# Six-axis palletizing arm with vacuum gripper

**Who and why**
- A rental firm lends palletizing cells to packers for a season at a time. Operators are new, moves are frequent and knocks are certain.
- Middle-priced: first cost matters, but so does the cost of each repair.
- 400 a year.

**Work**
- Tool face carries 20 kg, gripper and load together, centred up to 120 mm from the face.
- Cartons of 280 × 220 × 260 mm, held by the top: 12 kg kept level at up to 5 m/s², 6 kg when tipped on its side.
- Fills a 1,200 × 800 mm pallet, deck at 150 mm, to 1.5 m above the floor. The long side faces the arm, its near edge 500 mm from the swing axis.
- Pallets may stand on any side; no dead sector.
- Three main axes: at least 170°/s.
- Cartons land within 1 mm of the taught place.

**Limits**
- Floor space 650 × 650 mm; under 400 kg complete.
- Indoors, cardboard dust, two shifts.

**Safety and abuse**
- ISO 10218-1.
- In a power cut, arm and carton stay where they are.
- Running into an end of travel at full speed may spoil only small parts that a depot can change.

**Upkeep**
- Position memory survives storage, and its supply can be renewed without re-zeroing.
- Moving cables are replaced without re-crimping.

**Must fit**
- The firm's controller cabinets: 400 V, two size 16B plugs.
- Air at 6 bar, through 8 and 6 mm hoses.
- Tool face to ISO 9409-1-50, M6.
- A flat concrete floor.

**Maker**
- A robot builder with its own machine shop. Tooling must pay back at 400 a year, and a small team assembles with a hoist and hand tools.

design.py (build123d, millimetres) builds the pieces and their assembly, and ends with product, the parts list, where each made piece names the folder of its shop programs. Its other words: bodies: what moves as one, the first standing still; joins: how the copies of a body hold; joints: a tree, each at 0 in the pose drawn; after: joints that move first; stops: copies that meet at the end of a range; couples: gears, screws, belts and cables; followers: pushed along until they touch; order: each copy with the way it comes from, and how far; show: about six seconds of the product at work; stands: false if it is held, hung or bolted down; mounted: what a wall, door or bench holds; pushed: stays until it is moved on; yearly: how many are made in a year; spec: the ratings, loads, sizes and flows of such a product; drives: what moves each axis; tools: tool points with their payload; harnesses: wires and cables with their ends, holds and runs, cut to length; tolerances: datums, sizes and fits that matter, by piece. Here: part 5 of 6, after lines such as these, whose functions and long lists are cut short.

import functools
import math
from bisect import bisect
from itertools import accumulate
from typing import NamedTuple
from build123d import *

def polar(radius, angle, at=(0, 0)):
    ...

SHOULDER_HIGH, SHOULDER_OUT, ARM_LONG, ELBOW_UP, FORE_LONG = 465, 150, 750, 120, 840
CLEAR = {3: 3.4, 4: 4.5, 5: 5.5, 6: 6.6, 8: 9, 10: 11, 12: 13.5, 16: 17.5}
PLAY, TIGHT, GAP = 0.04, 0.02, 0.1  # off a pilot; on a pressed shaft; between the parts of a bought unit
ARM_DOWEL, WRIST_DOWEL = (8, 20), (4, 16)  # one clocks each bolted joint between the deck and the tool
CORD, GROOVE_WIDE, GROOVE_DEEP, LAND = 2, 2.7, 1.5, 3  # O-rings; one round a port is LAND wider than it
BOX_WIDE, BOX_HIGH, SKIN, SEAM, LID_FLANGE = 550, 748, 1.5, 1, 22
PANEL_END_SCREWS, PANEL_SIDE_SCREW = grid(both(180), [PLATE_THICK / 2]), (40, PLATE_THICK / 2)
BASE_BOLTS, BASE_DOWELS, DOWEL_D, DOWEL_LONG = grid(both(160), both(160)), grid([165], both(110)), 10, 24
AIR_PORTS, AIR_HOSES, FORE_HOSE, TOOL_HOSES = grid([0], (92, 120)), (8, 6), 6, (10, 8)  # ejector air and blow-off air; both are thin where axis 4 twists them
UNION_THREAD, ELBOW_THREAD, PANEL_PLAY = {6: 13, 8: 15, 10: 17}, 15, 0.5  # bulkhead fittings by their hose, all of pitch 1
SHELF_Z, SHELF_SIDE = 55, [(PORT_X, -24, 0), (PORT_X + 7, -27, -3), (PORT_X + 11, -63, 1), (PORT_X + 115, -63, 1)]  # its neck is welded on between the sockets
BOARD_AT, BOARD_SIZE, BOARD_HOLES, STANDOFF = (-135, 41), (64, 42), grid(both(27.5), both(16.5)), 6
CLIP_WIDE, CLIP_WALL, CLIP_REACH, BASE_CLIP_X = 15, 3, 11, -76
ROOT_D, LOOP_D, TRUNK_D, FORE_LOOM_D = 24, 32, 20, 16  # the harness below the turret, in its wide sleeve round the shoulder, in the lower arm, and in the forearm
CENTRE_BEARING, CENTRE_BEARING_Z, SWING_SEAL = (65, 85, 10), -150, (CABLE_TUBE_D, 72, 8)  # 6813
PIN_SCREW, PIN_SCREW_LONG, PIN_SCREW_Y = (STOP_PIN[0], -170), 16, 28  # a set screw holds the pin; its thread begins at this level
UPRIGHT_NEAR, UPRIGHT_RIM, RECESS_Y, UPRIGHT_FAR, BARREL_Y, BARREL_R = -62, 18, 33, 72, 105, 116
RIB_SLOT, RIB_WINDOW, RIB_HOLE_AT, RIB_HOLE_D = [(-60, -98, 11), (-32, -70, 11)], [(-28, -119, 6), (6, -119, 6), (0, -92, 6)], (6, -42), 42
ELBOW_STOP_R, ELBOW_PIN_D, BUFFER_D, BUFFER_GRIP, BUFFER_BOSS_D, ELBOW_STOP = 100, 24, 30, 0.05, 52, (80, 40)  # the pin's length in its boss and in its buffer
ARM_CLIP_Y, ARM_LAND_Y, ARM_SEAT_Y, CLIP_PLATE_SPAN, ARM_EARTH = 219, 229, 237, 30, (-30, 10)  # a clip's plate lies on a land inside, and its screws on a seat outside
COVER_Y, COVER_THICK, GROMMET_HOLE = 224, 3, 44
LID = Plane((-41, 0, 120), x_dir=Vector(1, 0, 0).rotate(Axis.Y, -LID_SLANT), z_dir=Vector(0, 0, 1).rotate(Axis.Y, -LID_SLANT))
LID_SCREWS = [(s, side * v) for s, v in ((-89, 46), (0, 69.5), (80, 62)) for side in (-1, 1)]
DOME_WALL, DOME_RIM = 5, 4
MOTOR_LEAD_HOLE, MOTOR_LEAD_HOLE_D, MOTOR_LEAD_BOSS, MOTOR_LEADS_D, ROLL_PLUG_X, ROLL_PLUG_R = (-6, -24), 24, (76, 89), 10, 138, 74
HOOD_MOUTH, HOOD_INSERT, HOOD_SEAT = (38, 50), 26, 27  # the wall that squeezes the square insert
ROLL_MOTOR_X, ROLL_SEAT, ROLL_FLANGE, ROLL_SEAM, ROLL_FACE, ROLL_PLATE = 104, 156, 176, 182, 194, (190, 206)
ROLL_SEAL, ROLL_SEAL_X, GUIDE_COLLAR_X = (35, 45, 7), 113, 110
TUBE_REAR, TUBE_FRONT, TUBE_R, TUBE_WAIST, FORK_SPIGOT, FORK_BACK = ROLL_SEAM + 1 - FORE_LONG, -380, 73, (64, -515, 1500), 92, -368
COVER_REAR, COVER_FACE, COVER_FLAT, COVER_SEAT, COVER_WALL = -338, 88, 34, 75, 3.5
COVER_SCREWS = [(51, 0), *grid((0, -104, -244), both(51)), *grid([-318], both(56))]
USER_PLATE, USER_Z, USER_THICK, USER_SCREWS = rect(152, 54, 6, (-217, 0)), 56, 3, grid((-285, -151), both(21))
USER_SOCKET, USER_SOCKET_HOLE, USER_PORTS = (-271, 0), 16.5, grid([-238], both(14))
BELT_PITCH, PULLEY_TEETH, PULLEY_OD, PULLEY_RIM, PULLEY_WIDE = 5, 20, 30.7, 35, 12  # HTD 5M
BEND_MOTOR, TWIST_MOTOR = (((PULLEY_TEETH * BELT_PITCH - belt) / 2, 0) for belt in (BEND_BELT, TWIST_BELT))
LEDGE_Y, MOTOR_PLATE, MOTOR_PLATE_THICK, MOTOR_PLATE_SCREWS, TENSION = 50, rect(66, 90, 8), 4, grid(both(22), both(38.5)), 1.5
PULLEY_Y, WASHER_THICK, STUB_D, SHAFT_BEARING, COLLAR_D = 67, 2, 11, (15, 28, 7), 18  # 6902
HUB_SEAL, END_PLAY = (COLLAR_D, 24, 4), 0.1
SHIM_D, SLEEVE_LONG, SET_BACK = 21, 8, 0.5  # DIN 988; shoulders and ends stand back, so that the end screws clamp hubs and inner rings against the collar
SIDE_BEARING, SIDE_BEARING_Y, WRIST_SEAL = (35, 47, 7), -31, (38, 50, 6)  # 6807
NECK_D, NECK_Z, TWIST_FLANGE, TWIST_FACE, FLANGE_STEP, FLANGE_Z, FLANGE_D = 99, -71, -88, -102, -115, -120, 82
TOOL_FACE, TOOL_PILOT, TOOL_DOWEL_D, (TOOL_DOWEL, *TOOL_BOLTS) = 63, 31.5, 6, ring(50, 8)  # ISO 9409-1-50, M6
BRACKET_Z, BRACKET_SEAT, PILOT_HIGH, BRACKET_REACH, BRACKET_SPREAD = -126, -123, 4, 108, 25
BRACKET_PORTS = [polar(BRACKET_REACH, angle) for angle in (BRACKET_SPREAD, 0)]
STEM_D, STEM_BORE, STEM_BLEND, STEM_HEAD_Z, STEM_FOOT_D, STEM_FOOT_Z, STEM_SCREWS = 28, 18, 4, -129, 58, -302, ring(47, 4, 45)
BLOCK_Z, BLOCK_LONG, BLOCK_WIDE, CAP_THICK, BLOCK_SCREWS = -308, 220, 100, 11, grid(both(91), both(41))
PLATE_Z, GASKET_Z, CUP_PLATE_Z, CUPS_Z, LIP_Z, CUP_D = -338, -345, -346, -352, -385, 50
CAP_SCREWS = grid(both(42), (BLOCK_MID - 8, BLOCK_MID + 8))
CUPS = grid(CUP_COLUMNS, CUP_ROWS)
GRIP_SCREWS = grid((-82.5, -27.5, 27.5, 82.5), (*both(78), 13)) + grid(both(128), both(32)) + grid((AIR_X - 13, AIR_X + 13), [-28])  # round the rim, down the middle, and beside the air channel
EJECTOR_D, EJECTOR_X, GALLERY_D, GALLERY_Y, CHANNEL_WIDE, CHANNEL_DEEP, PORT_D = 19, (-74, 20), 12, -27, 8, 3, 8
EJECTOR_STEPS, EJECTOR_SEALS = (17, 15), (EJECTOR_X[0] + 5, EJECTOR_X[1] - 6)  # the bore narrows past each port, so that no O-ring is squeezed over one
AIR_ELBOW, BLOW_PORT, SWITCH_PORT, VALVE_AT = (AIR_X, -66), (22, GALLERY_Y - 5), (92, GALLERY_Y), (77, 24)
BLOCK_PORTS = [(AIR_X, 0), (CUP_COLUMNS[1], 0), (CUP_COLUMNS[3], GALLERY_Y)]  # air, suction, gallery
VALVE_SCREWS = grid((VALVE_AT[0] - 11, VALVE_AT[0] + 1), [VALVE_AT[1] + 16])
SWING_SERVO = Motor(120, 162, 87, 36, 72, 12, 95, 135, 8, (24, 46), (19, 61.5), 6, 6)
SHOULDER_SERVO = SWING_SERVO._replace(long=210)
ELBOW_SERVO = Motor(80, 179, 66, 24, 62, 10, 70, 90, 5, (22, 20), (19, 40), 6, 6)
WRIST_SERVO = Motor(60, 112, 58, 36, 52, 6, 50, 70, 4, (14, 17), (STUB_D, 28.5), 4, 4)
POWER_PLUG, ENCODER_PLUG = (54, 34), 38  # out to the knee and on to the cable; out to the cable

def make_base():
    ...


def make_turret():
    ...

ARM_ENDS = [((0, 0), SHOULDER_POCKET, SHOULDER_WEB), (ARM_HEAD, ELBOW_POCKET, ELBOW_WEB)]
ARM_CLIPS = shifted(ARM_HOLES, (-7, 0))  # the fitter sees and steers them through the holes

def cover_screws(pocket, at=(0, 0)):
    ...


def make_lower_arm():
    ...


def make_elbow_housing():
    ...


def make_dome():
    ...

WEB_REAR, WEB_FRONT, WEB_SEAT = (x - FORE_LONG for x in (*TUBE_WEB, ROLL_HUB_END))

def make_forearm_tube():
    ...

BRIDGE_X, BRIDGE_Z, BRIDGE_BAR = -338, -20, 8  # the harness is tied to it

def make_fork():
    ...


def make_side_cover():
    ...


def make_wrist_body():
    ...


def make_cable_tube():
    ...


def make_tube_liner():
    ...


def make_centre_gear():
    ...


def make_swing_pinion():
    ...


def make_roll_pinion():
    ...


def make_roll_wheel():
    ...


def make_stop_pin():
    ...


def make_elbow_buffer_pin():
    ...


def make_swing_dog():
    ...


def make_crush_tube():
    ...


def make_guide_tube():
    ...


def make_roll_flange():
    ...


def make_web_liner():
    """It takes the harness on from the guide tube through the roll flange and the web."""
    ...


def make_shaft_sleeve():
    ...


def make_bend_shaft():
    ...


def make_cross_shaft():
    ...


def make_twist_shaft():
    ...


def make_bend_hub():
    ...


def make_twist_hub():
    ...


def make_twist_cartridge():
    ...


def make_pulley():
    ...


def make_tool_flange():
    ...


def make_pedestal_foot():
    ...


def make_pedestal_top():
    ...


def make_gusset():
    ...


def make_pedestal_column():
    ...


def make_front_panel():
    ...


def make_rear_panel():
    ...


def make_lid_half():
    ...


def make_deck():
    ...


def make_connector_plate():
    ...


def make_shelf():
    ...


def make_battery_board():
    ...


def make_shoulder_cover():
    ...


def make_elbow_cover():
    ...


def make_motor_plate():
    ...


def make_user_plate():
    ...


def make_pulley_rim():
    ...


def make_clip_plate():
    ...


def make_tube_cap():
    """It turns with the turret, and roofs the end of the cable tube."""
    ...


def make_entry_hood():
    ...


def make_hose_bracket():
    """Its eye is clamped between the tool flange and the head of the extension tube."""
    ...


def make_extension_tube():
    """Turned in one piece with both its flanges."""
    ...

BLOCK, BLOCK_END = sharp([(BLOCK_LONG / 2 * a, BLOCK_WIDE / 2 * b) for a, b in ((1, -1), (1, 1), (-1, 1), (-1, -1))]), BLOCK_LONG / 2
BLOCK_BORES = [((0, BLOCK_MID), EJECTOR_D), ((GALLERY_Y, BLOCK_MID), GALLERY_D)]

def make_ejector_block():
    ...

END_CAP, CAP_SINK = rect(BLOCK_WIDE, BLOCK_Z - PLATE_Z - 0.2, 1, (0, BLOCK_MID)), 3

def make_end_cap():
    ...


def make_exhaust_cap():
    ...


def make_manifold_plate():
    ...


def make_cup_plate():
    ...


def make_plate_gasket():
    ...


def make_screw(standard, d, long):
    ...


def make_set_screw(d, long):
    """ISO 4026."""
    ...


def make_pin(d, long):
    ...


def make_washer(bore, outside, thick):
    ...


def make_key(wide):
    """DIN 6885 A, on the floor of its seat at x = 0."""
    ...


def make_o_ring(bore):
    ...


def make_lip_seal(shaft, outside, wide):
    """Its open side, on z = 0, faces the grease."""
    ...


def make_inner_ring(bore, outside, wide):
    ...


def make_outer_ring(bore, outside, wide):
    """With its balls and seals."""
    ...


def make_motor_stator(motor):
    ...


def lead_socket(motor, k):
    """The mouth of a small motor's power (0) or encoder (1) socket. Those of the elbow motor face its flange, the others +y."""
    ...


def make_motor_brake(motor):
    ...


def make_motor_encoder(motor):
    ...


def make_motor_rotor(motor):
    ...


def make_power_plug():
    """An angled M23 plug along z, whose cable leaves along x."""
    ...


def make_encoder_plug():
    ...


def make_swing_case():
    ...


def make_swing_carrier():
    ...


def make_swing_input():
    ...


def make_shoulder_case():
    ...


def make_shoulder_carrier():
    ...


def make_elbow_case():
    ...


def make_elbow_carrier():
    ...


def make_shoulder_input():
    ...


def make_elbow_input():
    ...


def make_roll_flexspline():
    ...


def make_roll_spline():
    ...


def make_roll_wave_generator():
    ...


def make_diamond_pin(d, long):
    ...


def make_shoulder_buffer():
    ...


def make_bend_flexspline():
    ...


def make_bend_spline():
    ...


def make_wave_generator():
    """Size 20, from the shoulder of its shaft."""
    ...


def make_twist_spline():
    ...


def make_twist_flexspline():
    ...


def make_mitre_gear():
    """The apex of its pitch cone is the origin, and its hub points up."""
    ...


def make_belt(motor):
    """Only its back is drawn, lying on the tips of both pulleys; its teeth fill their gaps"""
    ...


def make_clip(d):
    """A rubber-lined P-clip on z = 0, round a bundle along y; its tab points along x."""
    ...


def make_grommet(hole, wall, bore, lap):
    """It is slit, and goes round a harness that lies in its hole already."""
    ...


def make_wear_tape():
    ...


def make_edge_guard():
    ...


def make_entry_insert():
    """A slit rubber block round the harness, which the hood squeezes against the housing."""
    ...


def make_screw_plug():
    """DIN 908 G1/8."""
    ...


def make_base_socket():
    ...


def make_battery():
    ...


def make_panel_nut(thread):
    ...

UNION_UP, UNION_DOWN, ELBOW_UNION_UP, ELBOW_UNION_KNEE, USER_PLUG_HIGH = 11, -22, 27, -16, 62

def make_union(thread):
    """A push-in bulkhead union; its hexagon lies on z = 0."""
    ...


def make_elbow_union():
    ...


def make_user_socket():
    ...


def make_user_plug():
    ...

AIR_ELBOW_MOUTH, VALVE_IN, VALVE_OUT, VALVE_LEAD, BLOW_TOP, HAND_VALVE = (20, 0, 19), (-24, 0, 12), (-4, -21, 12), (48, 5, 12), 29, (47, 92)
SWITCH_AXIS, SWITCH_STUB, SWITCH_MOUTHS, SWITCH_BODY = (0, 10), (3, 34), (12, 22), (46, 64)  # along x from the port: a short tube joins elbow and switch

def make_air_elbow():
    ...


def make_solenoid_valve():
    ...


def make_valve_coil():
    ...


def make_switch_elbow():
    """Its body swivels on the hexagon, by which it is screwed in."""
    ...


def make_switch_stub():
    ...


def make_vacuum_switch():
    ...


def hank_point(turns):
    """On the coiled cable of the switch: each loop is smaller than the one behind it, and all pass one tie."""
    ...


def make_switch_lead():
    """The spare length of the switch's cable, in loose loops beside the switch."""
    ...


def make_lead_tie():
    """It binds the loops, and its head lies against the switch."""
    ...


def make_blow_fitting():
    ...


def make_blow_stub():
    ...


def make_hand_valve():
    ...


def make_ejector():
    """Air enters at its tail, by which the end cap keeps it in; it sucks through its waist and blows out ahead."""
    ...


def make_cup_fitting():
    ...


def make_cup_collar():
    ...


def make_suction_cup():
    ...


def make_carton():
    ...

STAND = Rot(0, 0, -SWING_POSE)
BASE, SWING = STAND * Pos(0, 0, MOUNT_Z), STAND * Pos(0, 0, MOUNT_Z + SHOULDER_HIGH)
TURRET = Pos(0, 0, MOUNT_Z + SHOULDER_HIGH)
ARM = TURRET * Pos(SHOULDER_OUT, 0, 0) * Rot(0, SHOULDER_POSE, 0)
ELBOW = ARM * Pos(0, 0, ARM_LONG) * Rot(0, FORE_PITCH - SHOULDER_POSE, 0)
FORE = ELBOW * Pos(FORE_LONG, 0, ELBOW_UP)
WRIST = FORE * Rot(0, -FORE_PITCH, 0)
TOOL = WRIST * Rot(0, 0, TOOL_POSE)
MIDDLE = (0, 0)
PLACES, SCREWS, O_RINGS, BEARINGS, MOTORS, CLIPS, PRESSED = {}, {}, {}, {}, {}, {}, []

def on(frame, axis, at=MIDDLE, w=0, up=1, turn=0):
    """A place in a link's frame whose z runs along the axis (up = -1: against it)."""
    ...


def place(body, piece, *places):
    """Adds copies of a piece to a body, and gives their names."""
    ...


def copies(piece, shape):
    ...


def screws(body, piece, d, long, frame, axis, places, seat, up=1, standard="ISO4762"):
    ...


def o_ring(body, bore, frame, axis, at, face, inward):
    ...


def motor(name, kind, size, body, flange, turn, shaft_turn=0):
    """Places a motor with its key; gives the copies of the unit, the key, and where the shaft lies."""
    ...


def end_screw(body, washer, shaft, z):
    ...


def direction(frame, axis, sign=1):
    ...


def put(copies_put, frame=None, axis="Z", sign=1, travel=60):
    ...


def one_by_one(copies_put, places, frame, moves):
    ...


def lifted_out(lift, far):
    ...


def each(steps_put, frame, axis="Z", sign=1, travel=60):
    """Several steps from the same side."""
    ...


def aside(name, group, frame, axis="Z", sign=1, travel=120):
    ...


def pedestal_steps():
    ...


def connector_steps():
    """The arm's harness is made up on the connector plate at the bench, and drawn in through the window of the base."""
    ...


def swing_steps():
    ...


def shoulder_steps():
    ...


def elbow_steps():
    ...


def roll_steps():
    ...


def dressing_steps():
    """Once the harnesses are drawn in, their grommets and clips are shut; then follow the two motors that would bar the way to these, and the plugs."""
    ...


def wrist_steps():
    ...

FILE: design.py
def belt_steps(name, at, hand, driven, driven_frame):
    """The motor goes in on its slotted plate; the belt is laid over both pulleys, and the rims close it in."""
    unit, shaft_key, shaft = motor(name, "Wrist", WRIST_SERVO, "forearm", on(FORE, "Y", at, hand * LEDGE_Y, hand), hand * 90)
    drive = [put(unit), put(shaft_key, shaft, "X"), put(place("forearm", "Motor plate", shaft), shaft),
             put(screws("forearm", "Wrist motor screw", 4, 10, shaft, "Z", WRIST_SERVO.bolts(), -WRIST_SERVO.flange, -1), shaft, "Z", -1, 120)]
    wheels = [(f"{name} rotor", on(FORE, "Y", at, hand * PULLEY_Y, hand)), (driven, on(driven_frame, "Y", w=hand * PULLEY_Y, up=hand))]
    rims, end_screws = zip(*(end_screw(body, "Pulley rim", where, PULLEY_WIDE) for body, where in wheels))
    return [*aside(f"{name} drive", drive, FORE, "Y", hand, 160),
            *each([screws("forearm", "Motor plate screw", 4, 12, shaft, "Z", MOTOR_PLATE_SCREWS, MOTOR_PLATE_THICK), [copy for body, where in wheels for copy in place(body, "Pulley", where)],
                   place("forearm", f"{name.title()} belt", on(FORE, "Y", w=hand * (PULLEY_Y + WASHER_THICK + 0.5), up=hand)), sum(rims, []), sum(end_screws, [])], FORE, "Y", hand)]


def cover_steps():
    top = USER_Z + USER_THICK
    user = [put(place("forearm", "User plate", on(FORE, "Z", w=USER_Z))),
            *each([[copy for d, at in zip(TOOL_HOSES, USER_PORTS) for copy in place("forearm", f"Elbow union {d}", on(FORE, "Z", at, top))], place("forearm", "User socket", on(FORE, "Z", USER_SOCKET, top))], FORE),
            *each([place("forearm", "Panel nut 15", *(on(FORE, "Z", at, USER_Z) for at in USER_PORTS)), place("forearm", "Panel nut 16", on(FORE, "Z", USER_SOCKET, USER_Z))], FORE, "Z", -1)]
    order = [*aside("user plate", user, FORE), *each([screws("forearm", "User plate screw", 4, 8, FORE, "Z", USER_SCREWS, top, standard="ISO7380"), place("forearm", "User plug", on(FORE, "Z", USER_SOCKET, top))], FORE)]
    for piece, (at, d, _) in zip(("Shoulder cover", "Elbow cover"), ARM_ENDS):
        where = on(ARM, "Y", at, COVER_Y)
        order += [*aside(piece.lower(), [put(place("lower arm", "Grommet", where)), *(put(place("lower arm", piece, half), half, "X") for half in (where, where * Rot(0, 0, 180)))], ARM, "Y"),
                  put(screws("lower arm", "Arm cover screw", 4, 10, where, "Z", cover_screws(d), COVER_THICK, standard="ISO7380"), ARM, "Y")]
    for side in (FORE, FORE * Rot(180, 0, 0)):
        order += each([place("forearm", "Side cover", side), screws("forearm", "Cover screw", 4, 12, side, "Y", COVER_SCREWS, COVER_SEAT)], side, "Y")
    order += each([place("elbow", "Domed cover", on(ELBOW, LID)), screws("elbow", "Cover screw", 4, 12, ELBOW, LID, LID_SCREWS, DOME_RIM)], ELBOW, LID)
    for piece, side in (("Front panel", STAND), ("Rear panel", STAND * Rot(0, 0, 180))):
        order += [*aside(piece.lower(), [put(place("base", piece, side)), put(place("base", "Lid half", side), side)], side, "X", travel=300),
                  put(screws("base", "Panel screw", 6, 12, side, "X", PANEL_END_SCREWS, BOX_WIDE / 2, standard="ISO7380"), side, "X"),
                  *(put(screws("base", "Panel screw", 6, 12, side, "Y", [PANEL_SIDE_SCREW], hand * BOX_WIDE / 2, hand, "ISO7380"), side, "Y", hand) for hand in (-1, 1))]
    return [*order, {"put": place("base", "Edge guard", side), "in_place": "opened"}]

def gripper_steps():
    at = lambda spot_on_plate, z: on(TOOL, "Z", spot_on_plate, z)
    bore, port = BLOCK_BORES[0][0], at(SWITCH_PORT, BLOCK_Z)
    cartridge = [put(place("flange", "Ejector cartridge", on(TOOL, "X", bore))),
                 *(put(o_ring("flange", round(d - 2 * GROOVE_DEEP), TOOL, "X", bore, x, 0), TOOL, "X", hand) for d, x, hand in zip(EJECTOR_STEPS, EJECTOR_SEALS, (-1, 1)))]
    block = [put(place("flange", "Ejector block", TOOL)), *aside("cartridge", cartridge, TOOL, "X", -1, 150)]
    for piece, hand in (("End cap", -1), ("Exhaust cap", 1)):
        block += each([[copy for middle, d in BLOCK_BORES for copy in o_ring("flange", d + LAND, TOOL, "X", middle, hand * BLOCK_END, -hand)], place("flange", piece, on(TOOL * Rot(0, 0, 90 - 90 * hand), "X", w=BLOCK_END)),
                       screws("flange", "End cap screw", 4, 16, TOOL, "X", CAP_SCREWS, hand * (BLOCK_END + CAP_THICK - CAP_SINK), hand)], TOOL, "X", hand)
    bracket = [put(place("flange", "Hose bracket", TOOL)), put(place("flange", "Union 8", at(BRACKET_PORTS[0], FLANGE_Z)) + place("flange", "Union 10", at(BRACKET_PORTS[1], FLANGE_Z)), TOOL),
               put(place("flange", "Panel nut 15", at(BRACKET_PORTS[0], BRACKET_Z)) + place("flange", "Panel nut 17", at(BRACKET_PORTS[1], BRACKET_Z)), TOOL, "Z", -1)]
    cups = [copy for piece in ("Cup fitting", "Cup collar", "Suction cup") for copy in place("flange", piece, *(at(cup, CUPS_Z) for cup in CUPS))]
    gripper = [put(place("flange", "Manifold plate", TOOL)),
               *each([place("flange", "Plate gasket", at(MIDDLE, CUP_PLATE_Z)), place("flange", "Cup plate", TOOL), screws("flange", "Cup plate screw", 4, 12, TOOL, "Z", GRIP_SCREWS, CUPS_Z, -1, "ISO7380"), cups], TOOL, "Z", -1),
               *each([place("flange", "Air elbow", at(AIR_ELBOW, PLATE_Z)), [copy for port in BLOCK_PORTS for copy in o_ring("flange", PORT_D + LAND, TOOL, "Z", port, PLATE_Z, 1)]], TOOL), *aside("ejector", block, TOOL),
               put(screws("flange", "Block screw", 5, 35, TOOL, "Z", BLOCK_SCREWS, BLOCK_Z, standard="ISO7380"), TOOL), put(place("flange", "Extension tube", TOOL), TOOL),
               *one_by_one(screws("flange", "Foot screw", 5, 16, TOOL, "Z", STEM_SCREWS, STEM_FOOT_Z, standard="ISO7380"), STEM_SCREWS, TOOL, lifted_out(40, 160)),
               put(place("flange", "Switch elbow", port), TOOL),
               *each([place("flange", "Switch stub", on(port, "X", SWITCH_AXIS)), place("flange", "Vacuum switch", port) + place("flange", "Switch lead", port) + place("flange", "Lead tie", port)], TOOL, "X"),
               *each([place("flange", "Solenoid valve", at(VALVE_AT, BLOCK_Z)) + place("flange", "Valve coil", at(VALVE_AT, BLOCK_Z)), screws("flange", "Valve screw", 3, 10, TOOL, "Z", VALVE_SCREWS, BLOCK_Z + 3),
                      *(place("flange", piece, at(BLOW_PORT, BLOCK_Z)) for piece in ("Blow fitting", "Blow stub", "Hand valve"))], TOOL), *aside("bracket", bracket, TOOL)]
    return [put(place("flange", "Tool dowel", at(TOOL_DOWEL, STEM_HEAD_Z)), TOOL, "Z", -1), *aside("gripper", gripper, TOOL, "Z", -1),
            *one_by_one(screws("flange", "Tool screw", 6, 20, TOOL, "Z", TOOL_BOLTS, STEM_HEAD_Z, -1), TOOL_BOLTS, TOOL, lifted_out(-40, 200)),
            put(place("flange", "Carton", at(MIDDLE, LIP_Z)), TOOL, "Z", -1)]


ORDER = [*pedestal_steps(), *swing_steps(), *shoulder_steps(), *elbow_steps(), *roll_steps(), *wrist_steps(), *belt_steps("bend", BEND_MOTOR, 1, "bend input", FORE),
         *belt_steps("twist", TWIST_MOTOR, -1, "cross shaft", WRIST), *connector_steps(), *dressing_steps(), *cover_steps(), *gripper_steps()]


# ---------------------------------------------------------------- wiring
# The controller stands in a cabinet of its own and reaches the robot through the two sockets of the base:
#   400 V, three phases and earth from one servo amplifier an axis, on the power socket; MOTOR_LINES has the steady currents, half of what each wire bears alone
#     The peaks are three times these: axes 1 and 2 have 40 A contacts, the others 16 A. Every wire in the trunk is insulated for 600 V.
#   24 V, 0.9 A or less from each amplifier's brake output, on the signal socket; a brake holds when it has no current
#   5 V, 0.15 A and a serial pair from each amplifier to its absolute encoder, on the signal socket; each cable's screen has a contact of its own in every plug
#   3.6 V, 0.1 mA from the battery board to each encoder, under the same screen; it keeps the count with the cabinet off
#   24 V, 0.2 A, one output (gripper valve) and one input (vacuum switch), from the signal socket to the user socket on the forearm
#   The stop button and the fence circuit, at the cabinet, drop the amplifiers' contactor and the brake supply.
#   Air at 6 bar in two hoses, for the ejector and for blowing off, from the unions of the base to those on the forearm.
#   The gripper's valve is open without current, so a stop keeps the carton held. To let go it shuts, and a valve at the cabinet pulses the blow-off hose; the hand valve shuts that line off.
#   Earth goes from the power socket to each motor's frame, and to a screw of its own on the connector plate's shelf; from a second screw there a lead bonds the lower arm, which carries no motor.
UP, DOWN = (0, 0, 1), (0, 0, -1)
MOTOR_LINES = {"swing": ("AWG16", 5.5, 0.9), "shoulder": ("AWG14", 8, 0.9), "elbow": ("AWG18", 3.4, 0.5), "roll": ("AWG22", 1.4, 0.3), "bend": ("AWG22", 1.4, 0.3), "twist": ("AWG22", 1.4, 0.3)}
AXIS, FOREARM_MOTORS = {name: k for k, name in enumerate(MOTOR_LINES, 1)}, ("bend", "twist")
LEADS = (("U", "black"), ("V", "brown"), ("PE", "green-yellow"), ("BK+", "orange"), ("BK-", "blue"), ("W", "grey"))  # by pin; pin 3 of a 6-pole M23 is its leading earth contact
M12_PINS = (1, 2, 6, 4, 5, 3)  # the same leads in an M-coded M12 to IEC 61076-2-111, whose leading earth contact comes after pins 1 to 5
ENCODER = (("ENC{} 5V", "red", 0.15), ("ENC{} 0V", "black", 0.15), ("ENC{} SD+", "blue", 0.02), ("ENC{} SD-", "white", 0.02), ("ENC{} SCREEN", "grey", 0), ("BAT{}", "orange", 0.001), ("GND", "brown", 0.001))
USER = (("24V", "brown"), ("0V", "blue"), ("VACUUM", "black"), ("VALVE+", "white"), ("VALVE-", "grey"))
INLINE = {"wrist power": ("Mini-Fit 2x6", (-10, 50, 131)), "wrist signal": ("Micro-Fit 2x10", (-14, 47, 118)), "air 1": ("fitting", (-20, 40, 102)), "air 2": ("fitting", (-20, 55, 104))}  # the plug pairs under the domed cover


def point(frame, *xyz):
    return list((frame * Pos(*xyz)).position)


def heading(frame, xyz):
    return list(((frame * Pos(*xyz)).position - frame.position).normalized())


def end(copy, by, frame, at, out, **more):
    return {"on": copy, "by": by, "at": point(frame, *at), "out": heading(frame, out), **more}


def hold(frame, at, along, **more):
    return {"at": point(frame, *at), "along": heading(frame, along), **more}


def lies(copy):
    piece, number = copy.rsplit("-", 1)
    return PLACES[piece][int(number) - 1][1]


def run(start, long, frame, points, finish, cover=None):
    return {"via": [start, long, *(point(frame, *at) for at in points), finish], **({"cover": cover} if cover else {})}


def motor_ends(name, kind, size, k=1, hand=1):
    if size.frame > 100:
        power, encoder = (f"{plug} plug-{k}" for plug in ("Power", "Encoder"))
        return {f"{name} power": end(f"{kind} motor brake-1", "M23 6", lies(power), (POWER_PLUG[1], 0, POWER_PLUG[0]), (1, 0, 0), drawn=power, fitted_in_place=True, keyed="by the length of its branch"),  # the wired insert is threaded, and its angled shell then shut round it
                f"{name} encoder": end(f"{kind} motor encoder-1", "M12 8", lies(encoder), (0, 0, ENCODER_PLUG), (0, 0, 1), drawn=encoder, keyed="by the length of its branch")}
    if size == ELBOW_SERVO:
        return {f"{name} {plug}": end(f"{kind} motor brake-1", by, lies(copy), (0, 0, ENCODER_PLUG), UP, drawn=copy, keyed="by the length of its branch")
                for plug, by, copy in (("power", "M12 power 6", "Small power plug-1"), ("encoder", "M12 8", f"Encoder plug-{k}"))}
    return {f"{name} {plug}": end(f"{kind} motor {part}-{k}", by, MOTORS[name], (x, hand * y, z), (0, hand, 0), row=heading(MOTORS[name], UP), keyed="by the length of its branch")  # these motors lie under sealed covers
            for plug, part, by, (x, y, z) in (("power", "brake", "Mini-Fit 2x3", lead_socket(size, 0)), ("encoder", "encoder", "Micro-Fit 2x4", lead_socket(size, 1)))}


def pins(plug, before, count):
    return [f"{plug}.{before + n + 1}" for n in range(count)]


def motor_wires(name, sources, targets):
    gauge, amps, brake = MOTOR_LINES[name]
    thin = "AWG24" if gauge == "AWG22" else "AWG22"
    return [[f"{net}{AXIS[name]}", a, b, f"{thin if 'BK' in net else gauge} PTFE 600 V {colour}", brake if "BK" in net else amps * (net != "PE")] for (net, colour), a, b in zip(LEADS, sources, targets)]


def encoder_cable(name, start, before, finish, beyond=0):
    """Three pairs and the drain wire of their screen."""
    return {"kind": "7x0.14 screened torsion robot cable 600 V", "d": 5, "from": start, "to": finish,
            "cores": [[net.format(AXIS[name]), str(before + n), str(beyond + n), colour, amps] for n, (net, colour, amps) in enumerate(ENCODER, 1)]}


def user_wires(sources, targets):
    return [[f"USER {net}", a, b, f"AWG24 PTFE 600 V {colour}", 0.2] for (net, colour), a, b in zip(USER, sources, targets)]


def inline_ends(other, side):
    return {name: {"by": by, "body": "elbow", "mates": f"{other}.{name}", "at": point(ELBOW, *at), "out": direction(ELBOW, "X", side), "row": direction(ELBOW, "Y")} for name, (by, at) in INLINE.items()}


def earth_end(k, out):
    washer = f"Earth washer-{k}"
    return end(f"Earth screw-{k}", "ring M6", lies(washer), (0, 0, WASHER_THICK / 2), out, row=heading(lies(washer), UP), after=washer)


def clipped(*holds):
    return {name: hold(lies(copy), (0, 0, d / 2 + CLIP_WALL), (0, 1, 0), by=copy, after=copy) for name, (copy, d) in CLIPS.items() if name in holds}


def arm_harness():
    """From the base to the elbow. The wires lie loose in a sleeve, so that each twists by itself. It is threaded and renewed with its contacts in their housings."""
    ends = {"battery": {"board": "Battery board-1", "ref": "J3"}, "jackets": {"by": "strip", **hold(BASE, (-108, 24, 100), (-1, 1, 0.5))},
            "earth": earth_end(1, (0, 1, 0)), "bond": earth_end(2, (1, 0, 0)), "arm earth": earth_end(3, (0, -1, 0)), **inline_ends("Forearm", 1),
            **motor_ends("swing", "Swing", SWING_SERVO), **motor_ends("shoulder", "Shoulder", SHOULDER_SERVO, 2), **motor_ends("elbow", "Elbow", ELBOW_SERVO, 3), **motor_ends("roll", "Wrist", WRIST_SERVO, 3)}
    for name in [*INLINE, *(f"{axis} {plug}" for axis in ("swing", "shoulder", "elbow", "roll") for plug in ("power", "encoder"))]:
        ends[name]["after"] = "Encoder plug-3"
    wires = [["PE", "power.25", "earth.1", "2.5 mm2 flex 600 V green-yellow"]]  # from the socket's leading earth contact, which has no number
    wires += [["PE", "bond.1", "arm earth.1", "AWG16 PTFE 600 V green-yellow"]] + user_wires(pins("signal", 42, 5), pins("wrist signal", 14, 5))
    cables = []
    for k, (socket, poles, amps, d) in enumerate(zip(("power", "signal"), (25, 72), (16, 10), AIR_HOSES), 1):
        ends[socket] = end("Connector plate-1", f"heavy-duty {poles}", lies(f"Base socket-{k}"), (0, 0, -10), (0, 0, -1), drawn=f"Base socket-{k}", amps=amps, keyed="by its insert")
        ends[f"air in {k}"] = fitting(f"Union {d}-1", (0, 0, UNION_DOWN), DOWN)
        cables.append({"kind": "black PU hose", "d": d, "from": f"air in {k}", "to": f"air {k}"})
    for k, name in enumerate(MOTOR_LINES):
        phases, signals, n = pins("power", 4 * k, 4), pins("signal", 7 * k, 7), name == "twist"
        power, encoder = ("wrist power", "wrist signal") if name in FOREARM_MOTORS else (f"{name} power", f"{name} encoder")
        contacts = [f"{power}.{pin}" for pin in M12_PINS] if name == "elbow" else pins(power, 6 * n, 6)
        wires += motor_wires(name, phases[:3] + signals[5:] + phases[3:], contacts)
        wires += [[net.format(AXIS[name]), a, b, f"AWG26 PTFE 600 V {colour}", amps] for (net, colour, amps), a, b in zip(ENCODER, signals[:5] + pins("battery", 2 * k, 2), pins("jackets", 7 * k, 7))]
        cables.append(encoder_cable(name, "jackets", 7 * k, encoder, 7 * n))
    holds = {**clipped("base", "turret", "loop", "lower hole", "upper hole"), "entry": hold(lies("Entry insert-1"), (sum(HOOD_MOUTH) / 2, 0, HOOD_INSERT / 2), (1, 0, 0), by="Entry insert-1", after="Entry insert-1"),
             "cuff": hold(ARM, (ARM_CLIPS[0][0], ARM_CLIP_Y - CLIP_WALL - TRUNK_D / 2, ARM_CLIPS[0][1] - 36), UP),
             "head": hold(ELBOW, (62, 62, 114), (-0.4, -0.8, -0.45)), "motor leads": hold(ELBOW, (*MOTOR_LEAD_HOLE, sum(MOTOR_LEAD_BOSS) / 2), UP, by="Motor grommet-1", after="Motor grommet-1")}
    runs = [
        *(run(name, long, BASE, [], "base") for name, long in (("power", 125), ("jackets", 56), ("air in 1", 100), ("air in 2", 108), ("bond", 85))),
        run("signal", 80, BASE, [], "jackets"), run("battery", 55, BASE, [], "jackets"), run("power", 70, BASE, [], "earth"),
        run("base", 785, BASE, [(-20, -20, 68), (30, -75, 55), (100, -60, 45), (125, 10, 40), (85, 75, 40), (25, 65, 55), (0, 15, 110), (0, 0, 165)], "turret", "sleeve"),
        run("turret", 255, TURRET, [(-25, 0, -55), (-70, -25, -75), (-118, -80, -85)], "swing power", "conduit 8"),
        run("turret", 335, TURRET, [(-28, 8, -48), (-80, -10, -62), (-118, -60, -55), (-128, -100, 10)], "swing encoder", "sleeve"),
        run("turret", 240, TURRET, [(28, -18, -52), (62, -65, -90), (85, -108, -122)], "shoulder power", "conduit 8"),
        run("turret", 375, TURRET, [(30, -18, -40), (66, -85, -85), (100, -150, -128), (135, -190, -112)], "shoulder encoder", "sleeve"),
        run("turret", 225, TURRET, [(5, 22, -45), (5, 55, -40), (-8, 92, -52), (-22, 110, -88)], "loop", "sleeve"),
        run("loop", 570, TURRET, [(60, 135, -142), (100, 195, -152), (125, 240, -128), (145, 272, -65), (150, 260, -12), (150, 225, 0), (146, 172, 25), (128, 172, 100)], "cuff", "sleeve 30"),
        run("cuff", 36, ARM, [], "lower hole", "tape"),
        run("lower hole", 240, ARM, [(-45, 180, 120)], "arm earth", "sleeve"),
        run("lower hole", 320, ARM, [], "upper hole", "sleeve"),
        run("upper hole", 835, ARM, [(-8, 185, 650), (0, 182, 715), (0, 225, 750), (25, 275, 770), (85, 320, 780), (170, 330, 775), (260, 285, 770), (295, 190, 770), (250, 110, 785)], "entry", "sleeve"),
        run("entry", 67, ELBOW, [], "head", "sleeve"),
        run("head", 150, ELBOW, [(50, 25, 92), (44, -8, 92), (26, -26, 108), (6, -26, 112)], "motor leads", "sleeve"),
        *(run("motor leads", 66, ELBOW, [], f"elbow {plug}", "sleeve") for plug in ("power", "encoder")),
        run("head", 158, ELBOW, [(60, -5, 92), (46, -42, 112)], "roll power"),
        run("head", 190, ELBOW, [(54, -12, 88), (30, -55, 105)], "roll encoder"),
        *(run("head", long, ELBOW, [], name) for name, long in zip(INLINE, (75, 77, 92, 86))),
    ]
    return {"name": "Arm", "after": "Battery screw-1", "ends": ends, "holds": holds, "runs": runs, "wires": wires, "cables": cables}


def forearm_harness():
    """From the elbow to the fork. It is clamped on each side of axis 4, and lies loose in a sleeve between. Its coil is laid in the lined forearm tube before the fork goes on."""
    ends = {**inline_ends("Arm", -1), "user": end("User socket-1", "solder", lies("User socket-1"), (0, 0, -12), (0, 0, -1), pitch=2.5, row=direction(FORE, "X")),
            **motor_ends("bend", "Wrist", WRIST_SERVO), **motor_ends("twist", "Wrist", WRIST_SERVO, 2, -1)}
    wires, cables = user_wires(pins("wrist signal", 14, 5), pins("user", 0, 5)), []
    for k, (name, outside) in enumerate(zip(FOREARM_MOTORS, TOOL_HOSES)):
        ends[f"air out {k + 1}"] = fitting(f"Elbow union {outside}-1", (-7, 0, ELBOW_UNION_KNEE), (-1, 0, 0))
        wires += motor_wires(name, pins("wrist power", 6 * k, 6), pins(f"{name} power", 0, 6))
        cables += [encoder_cable(name, "wrist signal", 7 * k, f"{name} encoder"), {"kind": "black PU torsion hose", "d": FORE_HOSE, "from": f"air {k + 1}", "to": f"air out {k + 1}"}]
    holds = {**clipped("neck"), "fork": hold(FORE, (BRIDGE_X, 0, BRIDGE_Z + 8), (1, 0, 0), tie="Fork-1", after="Twist belt-1")}
    coil = [(WEB_FRONT + 20 + 6 * k, *polar(47 * math.sin(math.pi * k / 20) ** 0.3, -22 * k)) for k in range(1, 20)] + [(FORK_BACK - 4, 0, -12)]
    runs = [
        *(run(name, long, ELBOW, [(-62, at[1] / 2, at[2] / 2 + 59)], "neck") for (name, (_, at)), long in zip(INLINE.items(), (135, 130, 150, 135))),
        run("neck", 725, FORE, [(-FORE_LONG + ROLL_MOTOR_X, 0, 0), (WEB_REAR, 0, 0), *coil], "fork", "sleeve"),
        *(run("fork", long, FORE, [], name) for name, long in (("air out 1", 142), ("air out 2", 142), ("user", 130), ("twist power", 95), ("twist encoder", 108))),
        run("fork", 170, FORE, [(-265, -14, -40)], "bend power"),
        run("fork", 182, FORE, [(-265, -32, -40)], "bend encoder"),
    ]
    return {"name": "Forearm", "after": "Liner screw-4", "ends": ends, "holds": holds, "runs": runs, "wires": wires, "cables": cables}


def battery_harness():
    return {"name": "Battery", "after": "Battery screw-1", "ends": {"pack": end("Battery pack-1", "lead", lies("Battery pack-1"), (-26, 10, 10), (-1, 0, 0)), "board": {"board": "Battery board-1", "ref": "J1"}},
            "runs": [run("pack", 110, BASE, [(-156, -10, SHELF_Z + 4), (-160, 30, SHELF_Z + 24)], "board", "twisted")],
            "wires": [["PACK1", "pack.1", "board.1", "AWG26 red", 0.001], ["GND", "pack.2", "board.2", "AWG26 black", 0.001]]}


def fitting(copy, at, out):
    return end(copy, "fitting", lies(copy), at, out)


def hose(start, finish, d):
    return {"kind": "yellow PU hose", "d": d, "from": start, "to": finish}


def gripper_harness():
    """Both hoses and the signal lead bow out beside the wrist, with the slack for a whole turn of the tool either way."""
    ends = {"air": fitting("Elbow union 10-1", (0, 0, ELBOW_UNION_UP), UP), "blow": fitting("Elbow union 8-1", (0, 0, ELBOW_UNION_UP), UP),
            "air above": fitting("Union 10-1", (0, 0, UNION_UP), UP), "blow above": fitting("Union 8-2", (0, 0, UNION_UP), UP),
            "air below": fitting("Union 10-1", (0, 0, UNION_DOWN), DOWN), "valve": fitting("Solenoid valve-1", VALVE_IN, (-1, 0, 0)),
            "plug": end("User socket-1", "M17 5", lies("User plug-1"), (0, 0, USER_PLUG_HIGH), UP, drawn="User plug-1"),
            "cores": {"by": "strip", "body": "flange", **hold(TOOL, (92, -4, BLOCK_Z + 22), (1, 0, 0))},
            "coil": end("Valve coil-1", "lead", lies("Valve coil-1"), VALVE_LEAD, (1, 0, 0)), "switch": end("Switch lead-1", "lead", lies("Switch lead-1"), hank_point(-0.75), (1, 0, 0))}
    holds = {"crest": hold(FORE, (-172, 52, 144), (1, 0.9, 0.1)), "fall": hold(TOOL, (110, 17, -54), (-0.2, 0, -1)),
             "stem": hold(TOOL, (*polar(STEM_D / 2 + 7, 55), -210), (-3, 2, -3), tie="Extension tube-1")}
    runs = [*(run(name, long, FORE, [], "crest") for name, long in (("air", 131), ("blow", 113), ("plug", 130))),
            run("crest", 760, FORE, [(-50, 175, 190), (105, 260, 185), (195, 220, 135), (175, 90, 65)], "fall"),
            run("fall", 61, TOOL, [], "air above"), run("fall", 72, TOOL, [], "blow above"),
            run("fall", 230, TOOL, [(128, 0, -122), (100, -12, -165), (50, 0, -185)], "stem"),
            run("air below", 136, TOOL, [], "stem"), run("stem", 155, TOOL, [(-12, 28, -244), (-18, 30, -272), (5, 28, -295)], "valve"),
            run("stem", 150, TOOL, [(5, 26, -250), (45, 2, -280)], "cores"), run("cores", 65, TOOL, [], "coil"), run("cores", 75, TOOL, [], "switch")]
    return {"name": "Gripper", "after": "Tool screw-7", "ends": ends, "holds": holds, "runs": runs,
            "wires": [[f"USER {net}", f"cores.{n}", pin, f"AWG26 {colour}", 0.1] for n, ((net, colour), pin) in enumerate(zip(USER, ("switch.1", "switch.2", "switch.3", "coil.1", "coil.2")), 1)],
            "cables": [hose("air", "air above", 10), hose("blow", "blow above", 8), hose("air below", "valve", 10),
                       {"kind": "5x0.14 grey robot cable", "d": 4, "from": "plug", "to": "cores", "cores": [[f"USER {net}", str(n), str(n), colour, 0.1] for n, (net, colour) in enumerate(USER, 1)]}]}


def single_hose(name, start, finish, d, long, points=()):
    return {"name": name, "after": "Tool screw-7", "ends": {"in": start, "out": finish}, "runs": [run("in", long, TOOL, points, "out")], "cables": [hose("in", "out", d)]}


HARNESSES = [arm_harness(), forearm_harness(), battery_harness(), gripper_harness(),
             single_hose("Blow-off", fitting("Union 8-2", (0, 0, UNION_DOWN), DOWN), fitting("Hand valve-1", (0, 0, HAND_VALVE[1]), UP), 8, 154),
             single_hose("Ejector feed", fitting("Solenoid valve-1", VALVE_OUT, (0, -1, 0)), fitting("Air elbow-1", AIR_ELBOW_MOUTH, (1, 0, 0)), 10, 178, [(40, -58, -300)])]


if __name__ == "__main__":
    assembly = Compound(children=[
        *copies("Pedestal foot", make_pedestal_foot()),  # Pedestal foot
        *copies("Pedestal column", make_pedestal_column()),  # Pedestal column
        *copies("Gusset", make_gusset()),  # Gusset
        *copies("Pedestal top", make_pedestal_top()),  # Pedestal top
        *copies("Front panel", make_front_panel()),  # Front panel
        *copies("Rear panel", make_rear_panel()),  # Rear panel
        *copies("Lid half", make_lid_half()),  # Lid half
        *copies("Base", make_base()),  # Base
        *copies("Deck", make_deck()),  # Deck
        *copies("Connector plate", make_connector_plate()),  # Connector plate
        *copies("Shelf", make_shelf()),  # Shelf
        *copies("Battery board", make_battery_board()),  # Battery board
        *copies("Cable tube", make_cable_tube()),  # Cable tube
        *copies("Tube liner", make_tube_liner()),  # Tube liner
        *copies("Tube cap", make_tube_cap()),  # Tube cap
        *copies("Turret", make_turret()),  # Turret
        *copies("Centre gear", make_centre_gear()),  # Centre gear
        *copies("Swing pinion", make_swing_pinion()),  # Swing pinion
        *copies("Stop pin", make_stop_pin()),  # Stop pin
        *copies("Swing dog", make_swing_dog()),  # Swing dog
        *copies("Crush tube", make_crush_tube()),  # Crush tube
        *copies("Lower arm", make_lower_arm()),  # Lower arm
        *copies("Shoulder cover", make_shoulder_cover()),  # Shoulder cover
        *copies("Elbow cover", make_elbow_cover()),  # Elbow cover
        *copies("Clip plate", make_clip_plate()),  # Clip plate
        *copies("Elbow housing", make_elbow_housing()),  # Elbow housing
        *copies("Elbow buffer pin", make_elbow_buffer_pin()),  # Elbow buffer pin
        *copies("Entry hood", make_entry_hood()),  # Entry hood
        *copies("Domed cover", make_dome()),  # Domed cover
        *copies("Guide tube", make_guide_tube()),  # Guide tube
        *copies("Roll pinion", make_roll_pinion()),  # Roll pinion
        *copies("Roll wheel", make_roll_wheel()),  # Roll wheel
        *copies("Roll flange", make_roll_flange()),  # Roll flange
        *copies("Web liner", make_web_liner()),  # Web liner
        *copies("Forearm tube", make_forearm_tube()),  # Forearm tube
        *copies("Fork", make_fork()),  # Fork
        *copies("Side cover", make_side_cover()),  # Side cover
        *copies("User plate", make_user_plate()),  # User plate
        *copies("Motor plate", make_motor_plate()),  # Motor plate
        *copies("Pulley", make_pulley()),  # Pulley
        *copies("Pulley rim", make_pulley_rim()),  # Pulley rim
        *copies("Bend hub", make_bend_hub()),  # Bend hub
        *copies("Twist hub", make_twist_hub()),  # Twist hub
        *copies("Twist cartridge", make_twist_cartridge()),  # Twist cartridge
        *copies("Bend shaft", make_bend_shaft()),  # Bend shaft
        *copies("Cross shaft", make_cross_shaft()),  # Cross shaft
        *copies("Twist shaft", make_twist_shaft()),  # Twist shaft
        *copies("Shaft sleeve", make_shaft_sleeve()),  # Shaft sleeve
        *copies("Wrist body", make_wrist_body()),  # Wrist body
        *copies("Tool flange", make_tool_flange()),  # Tool flange
        *copies("Hose bracket", make_hose_bracket()),  # Hose bracket
        *copies("Extension tube", make_extension_tube()),  # Extension tube
        *copies("Ejector block", make_ejector_block()),  # Ejector block
        *copies("End cap", make_end_cap()),  # End cap
        *copies("Exhaust cap", make_exhaust_cap()),  # Exhaust cap
        *copies("Manifold plate", make_manifold_plate()),  # Manifold plate
        *copies("Cup plate", make_cup_plate()),  # Cup plate
        *copies("Plate gasket", make_plate_gasket()),  # Plate gasket
        *copies("Swing motor stator", make_motor_stator(SWING_SERVO)),  # Swing motor stator
        *copies("Swing motor brake", make_motor_brake(SWING_SERVO)),  # Swing motor brake
        *copies("Swing motor encoder", make_motor_encoder(SWING_SERVO)),  # Swing motor encoder
        *copies("Swing motor rotor", make_motor_rotor(SWING_SERVO)),  # Swing motor rotor
        *copies("Shoulder motor stator", make_motor_stator(SHOULDER_SERVO)),  # Shoulder motor stator
        *copies("Shoulder motor brake", make_motor_brake(SHOULDER_SERVO)),  # Shoulder motor brake
        *copies("Shoulder motor encoder", make_motor_encoder(SHOULDER_SERVO)),  # Shoulder motor encoder
        *copies("Shoulder motor rotor", make_motor_rotor(SHOULDER_SERVO)),  # Shoulder motor rotor
        *copies("Elbow motor stator", make_motor_stator(ELBOW_SERVO)),  # Elbow motor stator
        *copies("Elbow motor brake", make_motor_brake(ELBOW_SERVO)),  # Elbow motor brake
        *copies("Elbow motor encoder", make_motor_encoder(ELBOW_SERVO)),  # Elbow motor encoder
        *copies("Elbow motor rotor", make_motor_rotor(ELBOW_SERVO)),  # Elbow motor rotor
        *copies("Wrist motor stator", make_motor_stator(WRIST_SERVO)),  # Wrist motor stator
        *copies("Wrist motor brake", make_motor_brake(WRIST_SERVO)),  # Wrist motor brake
        *copies("Wrist motor encoder", make_motor_encoder(WRIST_SERVO)),  # Wrist motor encoder
        *copies("Wrist motor rotor", make_motor_rotor(WRIST_SERVO)),  # Wrist motor rotor
        *copies("Swing reducer case", make_swing_case()),  # Swing reducer case
        *copies("Swing reducer carrier", make_swing_carrier()),  # Swing reducer carrier
        *copies("Swing reducer input", make_swing_input()),  # Swing reducer input
        *copies("Shoulder reducer case", make_shoulder_case()),  # Shoulder reducer case
        *copies("Shoulder reducer carrier", make_shoulder_carrier()),  # Shoulder reducer carrier
        *copies("Shoulder input gear", make_shoulder_input()),  # Shoulder input gear
        *copies("Elbow reducer case", make_elbow_case()),  # Elbow reducer case
        *copies("Elbow reducer carrier", make_elbow_carrier()),  # Elbow reducer carrier
        *copies("Elbow input gear", make_elbow_input()),  # Elbow input gear
        *copies("Roll flexspline", make_roll_flexspline()),  # Roll flexspline
        *copies("Roll circular spline", make_roll_spline()),  # Roll circular spline
        *copies("Roll wave generator", make_roll_wave_generator()),  # Roll wave generator
        *copies("Bend flexspline", make_bend_flexspline()),  # Bend flexspline
        *copies("Bend circular spline", make_bend_spline()),  # Bend circular spline
        *copies("Bend wave generator", make_wave_generator()),  # Bend wave generator
        *copies("Twist circular spline", make_twist_spline()),  # Twist circular spline
        *copies("Twist flexspline", make_twist_flexspline()),  # Twist flexspline
        *copies("Twist wave generator", make_wave_generator()),  # Twist wave generator
        *copies("Inner ring 6813", make_inner_ring(*CENTRE_BEARING)),  # Inner ring 6813
        *copies("Outer ring 6813", make_outer_ring(*CENTRE_BEARING)),  # Outer ring 6813
        *copies("Inner ring 6807", make_inner_ring(*SIDE_BEARING)),  # Inner ring 6807
        *copies("Outer ring 6807", make_outer_ring(*SIDE_BEARING)),  # Outer ring 6807
        *copies("Inner ring 6902", make_inner_ring(*SHAFT_BEARING)),  # Inner ring 6902
        *copies("Outer ring 6902", make_outer_ring(*SHAFT_BEARING)),  # Outer ring 6902
        *copies("Wear tape", make_wear_tape()),  # Wear tape
        *copies("Mitre gear", make_mitre_gear()),  # Mitre gear
        *copies("Bend belt", make_belt(BEND_MOTOR)),  # Bend belt
        *copies("Twist belt", make_belt(TWIST_MOTOR)),  # Twist belt
        *copies("Swing seal", make_lip_seal(*SWING_SEAL)),  # Swing seal
        *copies("Wrist seal", make_lip_seal(*WRIST_SEAL)),  # Wrist seal
        *copies("Roll seal", make_lip_seal(*ROLL_SEAL)),  # Roll seal
        *copies("Hub seal", make_lip_seal(*HUB_SEAL)),  # Hub seal
        *copies("Key 4", make_key(4)),  # Key 4
        *copies("Key 6", make_key(6)),  # Key 6
        *copies("End washer", make_washer(CLEAR[4], 15, WASHER_THICK)),  # End washer
        *copies("Pinion washer", make_washer(CLEAR[6], 28, 3)),  # Pinion washer
        *copies("Base dowel", make_pin(DOWEL_D, DOWEL_LONG)),  # Base dowel
        *copies("Tool dowel", make_pin(TOOL_DOWEL_D, 16)),  # Tool dowel
        *copies("Diamond pin 10", make_diamond_pin(DOWEL_D, DOWEL_LONG)),  # Diamond pin 10
        *copies("Diamond pin 8", make_diamond_pin(*ARM_DOWEL)),  # Diamond pin 8
        *copies("Diamond pin 4", make_diamond_pin(*WRIST_DOWEL)),  # Diamond pin 4
        *copies("Dowel 8", make_pin(*ARM_DOWEL)),  # Dowel 8
        *copies("Dowel 4", make_pin(*WRIST_DOWEL)),  # Dowel 4

        *copies("Stop pin screw", make_set_screw(8, PIN_SCREW_LONG)),  # Stop pin screw
        *copies("Shoulder buffer", make_shoulder_buffer()),  # Shoulder buffer
        *copies("Elbow buffer", make_washer(ELBOW_PIN_D - BUFFER_GRIP, BUFFER_D, ELBOW_STOP[1])),  # Elbow buffer
        *copies("Grease plug", make_screw_plug()),  # Grease plug
        *copies("Cable clip", make_clip(TRUNK_D)),  # Cable clip
        *copies("Cable clip 32", make_clip(LOOP_D)),  # Cable clip 32
        *copies("Cable clip 24", make_clip(ROOT_D)),  # Cable clip 24
        *copies("Cable clip 16", make_clip(FORE_LOOM_D)),  # Cable clip 16
        *copies("Edge guard", make_edge_guard()),  # Edge guard
        *copies("Grommet", make_grommet(GROMMET_HOLE, COVER_THICK, TRUNK_D + 14, 5)),  # Grommet
        *copies("Cap grommet", make_grommet(GROMMET_HOLE, COVER_THICK, ROOT_D, 5)),  # Cap grommet
        *copies("Rib grommet", make_grommet(RIB_HOLE_D, UPRIGHT_FAR - RECESS_Y, TRUNK_D + 14, 3)),  # Rib grommet
        *copies("Motor grommet", make_grommet(MOTOR_LEAD_HOLE_D, MOTOR_LEAD_BOSS[1] - MOTOR_LEAD_BOSS[0], MOTOR_LEADS_D, 3)),  # Motor grommet
        *copies("Entry insert", make_entry_insert()),  # Entry insert
        *copies("Base socket", make_base_socket()),  # Base socket
        *copies("Power plug", make_power_plug()),  # Power plug
        *copies("Encoder plug", make_encoder_plug()),  # Encoder plug
        *copies("Small power plug", make_encoder_plug()),  # Small power plug
        *copies("Battery pack", make_battery()),  # Battery pack
        *copies("Board spacer", make_washer(3.2, 6, STANDOFF)),  # Board spacer
        *copies("Union 6", make_union(UNION_THREAD[6])),  # Union 6
        *copies("Union 8", make_union(UNION_THREAD[8])),  # Union 8
        *copies("Union 10", make_union(UNION_THREAD[10])),  # Union 10
        *copies("Elbow union 10", make_elbow_union()),  # Elbow union 10
        *copies("Elbow union 8", make_elbow_union()),  # Elbow union 8
        *copies("Shim 1", make_washer(SHAFT_BEARING[0] + GAP, SHIM_D, 1)),  # Shim 1
        *copies("Shim 2", make_washer(SHAFT_BEARING[0] + GAP, SHIM_D, 2)),  # Shim 2
        *copies("Earth washer", make_washer(6.4, 12, WASHER_THICK)),  # Earth washer
        *copies("Panel nut 13", make_panel_nut(13)),  # Panel nut 13
        *copies("Panel nut 15", make_panel_nut(15)),  # Panel nut 15
        *copies("Panel nut 16", make_panel_nut(16)),  # Panel nut 16
        *copies("Panel nut 17", make_panel_nut(17)),  # Panel nut 17
        *copies("User socket", make_user_socket()),  # User socket
        *copies("User plug", make_user_plug()),  # User plug
        *copies("Ejector cartridge", make_ejector()),  # Ejector cartridge
        *copies("Air elbow", make_air_elbow()),  # Air elbow
        *copies("Solenoid valve", make_solenoid_valve()),  # Solenoid valve
        *copies("Valve coil", make_valve_coil()),  # Valve coil
        *copies("Switch elbow", make_switch_elbow()),  # Switch elbow
        *copies("Switch stub", make_switch_stub()),  # Switch stub
        *copies("Vacuum switch", make_vacuum_switch()),  # Vacuum switch
        *copies("Switch lead", make_switch_lead()),  # Switch lead
        *copies("Lead tie", make_lead_tie()),  # Lead tie
        *copies("Blow fitting", make_blow_fitting()),  # Blow fitting
        *copies("Blow stub", make_blow_stub()),  # Blow stub
        *copies("Hand valve", make_hand_valve()),  # Hand valve
        *copies("Cup fitting", make_cup_fitting()),  # Cup fitting
        *copies("Cup collar", make_cup_collar()),  # Cup collar
        *copies("Suction cup", make_suction_cup()),  # Suction cup
        *copies("Carton", make_carton()),  # Carton
        *copies("O-ring 182", make_o_ring(O_RINGS["O-ring 182"])),  # O-ring 182
        *copies("O-ring 95", make_o_ring(O_RINGS["O-ring 95"])),  # O-ring 95
        *copies("O-ring 55", make_o_ring(O_RINGS["O-ring 55"])),  # O-ring 55
        *copies("O-ring 60", make_o_ring(O_RINGS["O-ring 60"])),  # O-ring 60
        *copies("O-ring 174", make_o_ring(O_RINGS["O-ring 174"])),  # O-ring 174
        *copies("O-ring 130", make_o_ring(O_RINGS["O-ring 130"])),  # O-ring 130
        *copies("O-ring 70", make_o_ring(O_RINGS["O-ring 70"])),  # O-ring 70
        *copies("O-ring 14", make_o_ring(O_RINGS["O-ring 14"])),  # O-ring 14
        *copies("O-ring 12", make_o_ring(O_RINGS["O-ring 12"])),  # O-ring 12
        *copies("O-ring 22", make_o_ring(O_RINGS["O-ring 22"])),  # O-ring 22
        *copies("O-ring 15", make_o_ring(O_RINGS["O-ring 15"])),  # O-ring 15
        *copies("O-ring 11", make_o_ring(O_RINGS["O-ring 11"])),  # O-ring 11
        *copies("Base bolt", make_screw(*SCREWS["Base bolt"])),  # Base bolt
        *copies("Socket screw", make_screw(*SCREWS["Socket screw"])),  # Socket screw
        *copies("Board screw", make_screw(*SCREWS["Board screw"])),  # Board screw
        *copies("Battery screw", make_screw(*SCREWS["Battery screw"])),  # Battery screw
        *copies("Shelf clip screw", make_screw(*SCREWS["Shelf clip screw"])),  # Shelf clip screw
        *copies("Earth screw", make_screw(*SCREWS["Earth screw"])),  # Earth screw
        *copies("Connector plate screw", make_screw(*SCREWS["Connector plate screw"])),  # Connector plate screw
        *copies("Centre gear screw", make_screw(*SCREWS["Centre gear screw"])),  # Centre gear screw
        *copies("Swing case screw", make_screw(*SCREWS["Swing case screw"])),  # Swing case screw
        *copies("Swing carrier screw", make_screw(*SCREWS["Swing carrier screw"])),  # Swing carrier screw
        *copies("Cable tube screw", make_screw(*SCREWS["Cable tube screw"])),  # Cable tube screw
        *copies("Pinion screw", make_screw(*SCREWS["Pinion screw"])),  # Pinion screw
        *copies("Deck bolt", make_screw(*SCREWS["Deck bolt"])),  # Deck bolt
        *copies("Clip screw", make_screw(*SCREWS["Clip screw"])),  # Clip screw
        *copies("Large motor screw", make_screw(*SCREWS["Large motor screw"])),  # Large motor screw
        *copies("Shoulder case screw", make_screw(*SCREWS["Shoulder case screw"])),  # Shoulder case screw
        *copies("Crush tube screw", make_screw(*SCREWS["Crush tube screw"])),  # Crush tube screw
        *copies("Shoulder gear screw", make_screw(*SCREWS["Shoulder gear screw"])),  # Shoulder gear screw
        *copies("Shoulder carrier screw", make_screw(*SCREWS["Shoulder carrier screw"])),  # Shoulder carrier screw
        *copies("Elbow case screw", make_screw(*SCREWS["Elbow case screw"])),  # Elbow case screw
        *copies("Elbow motor screw", make_screw(*SCREWS["Elbow motor screw"])),  # Elbow motor screw
        *copies("Elbow gear screw", make_screw(*SCREWS["Elbow gear screw"])),  # Elbow gear screw
        *copies("Elbow carrier screw", make_screw(*SCREWS["Elbow carrier screw"])),  # Elbow carrier screw
        *copies("End screw", make_screw(*SCREWS["End screw"])),  # End screw
        *copies("Tube screw", make_screw(*SCREWS["Tube screw"])),  # Tube screw
        *copies("Liner screw", make_screw(*SCREWS["Liner screw"])),  # Liner screw
        *copies("Tube cap screw", make_screw(*SCREWS["Tube cap screw"])),  # Tube cap screw
        *copies("Clip plate screw", make_screw(*SCREWS["Clip plate screw"])),  # Clip plate screw
        *copies("Hood screw", make_screw(*SCREWS["Hood screw"])),  # Hood screw
        *copies("Fork screw", make_screw(*SCREWS["Fork screw"])),  # Fork screw
        *copies("Roll case screw", make_screw(*SCREWS["Roll case screw"])),  # Roll case screw
        *copies("Roll motor screw", make_screw(*SCREWS["Roll motor screw"])),  # Roll motor screw
        *copies("Roll output screw", make_screw(*SCREWS["Roll output screw"])),  # Roll output screw
        *copies("Cartridge screw", make_screw(*SCREWS["Cartridge screw"])),  # Cartridge screw
        *copies("Twist case screw", make_screw(*SCREWS["Twist case screw"])),  # Twist case screw
        *copies("Flange screw", make_screw(*SCREWS["Flange screw"])),  # Flange screw
        *copies("Flexspline screw", make_screw(*SCREWS["Flexspline screw"])),  # Flexspline screw
        *copies("Spline screw", make_screw(*SCREWS["Spline screw"])),  # Spline screw
        *copies("Hub screw", make_screw(*SCREWS["Hub screw"])),  # Hub screw
        *copies("Wrist motor screw", make_screw(*SCREWS["Wrist motor screw"])),  # Wrist motor screw
        *copies("Motor plate screw", make_screw(*SCREWS["Motor plate screw"])),  # Motor plate screw
        *copies("User plate screw", make_screw(*SCREWS["User plate screw"])),  # User plate screw
        *copies("Arm cover screw", make_screw(*SCREWS["Arm cover screw"])),  # Arm cover screw
        *copies("Cover screw", make_screw(*SCREWS["Cover screw"])),  # Cover screw
        *copies("Panel screw", make_screw(*SCREWS["Panel screw"])),  # Panel screw
        *copies("End cap screw", make_screw(*SCREWS["End cap screw"])),  # End cap screw
        *copies("Cup plate screw", make_screw(*SCREWS["Cup plate screw"])),  # Cup plate screw
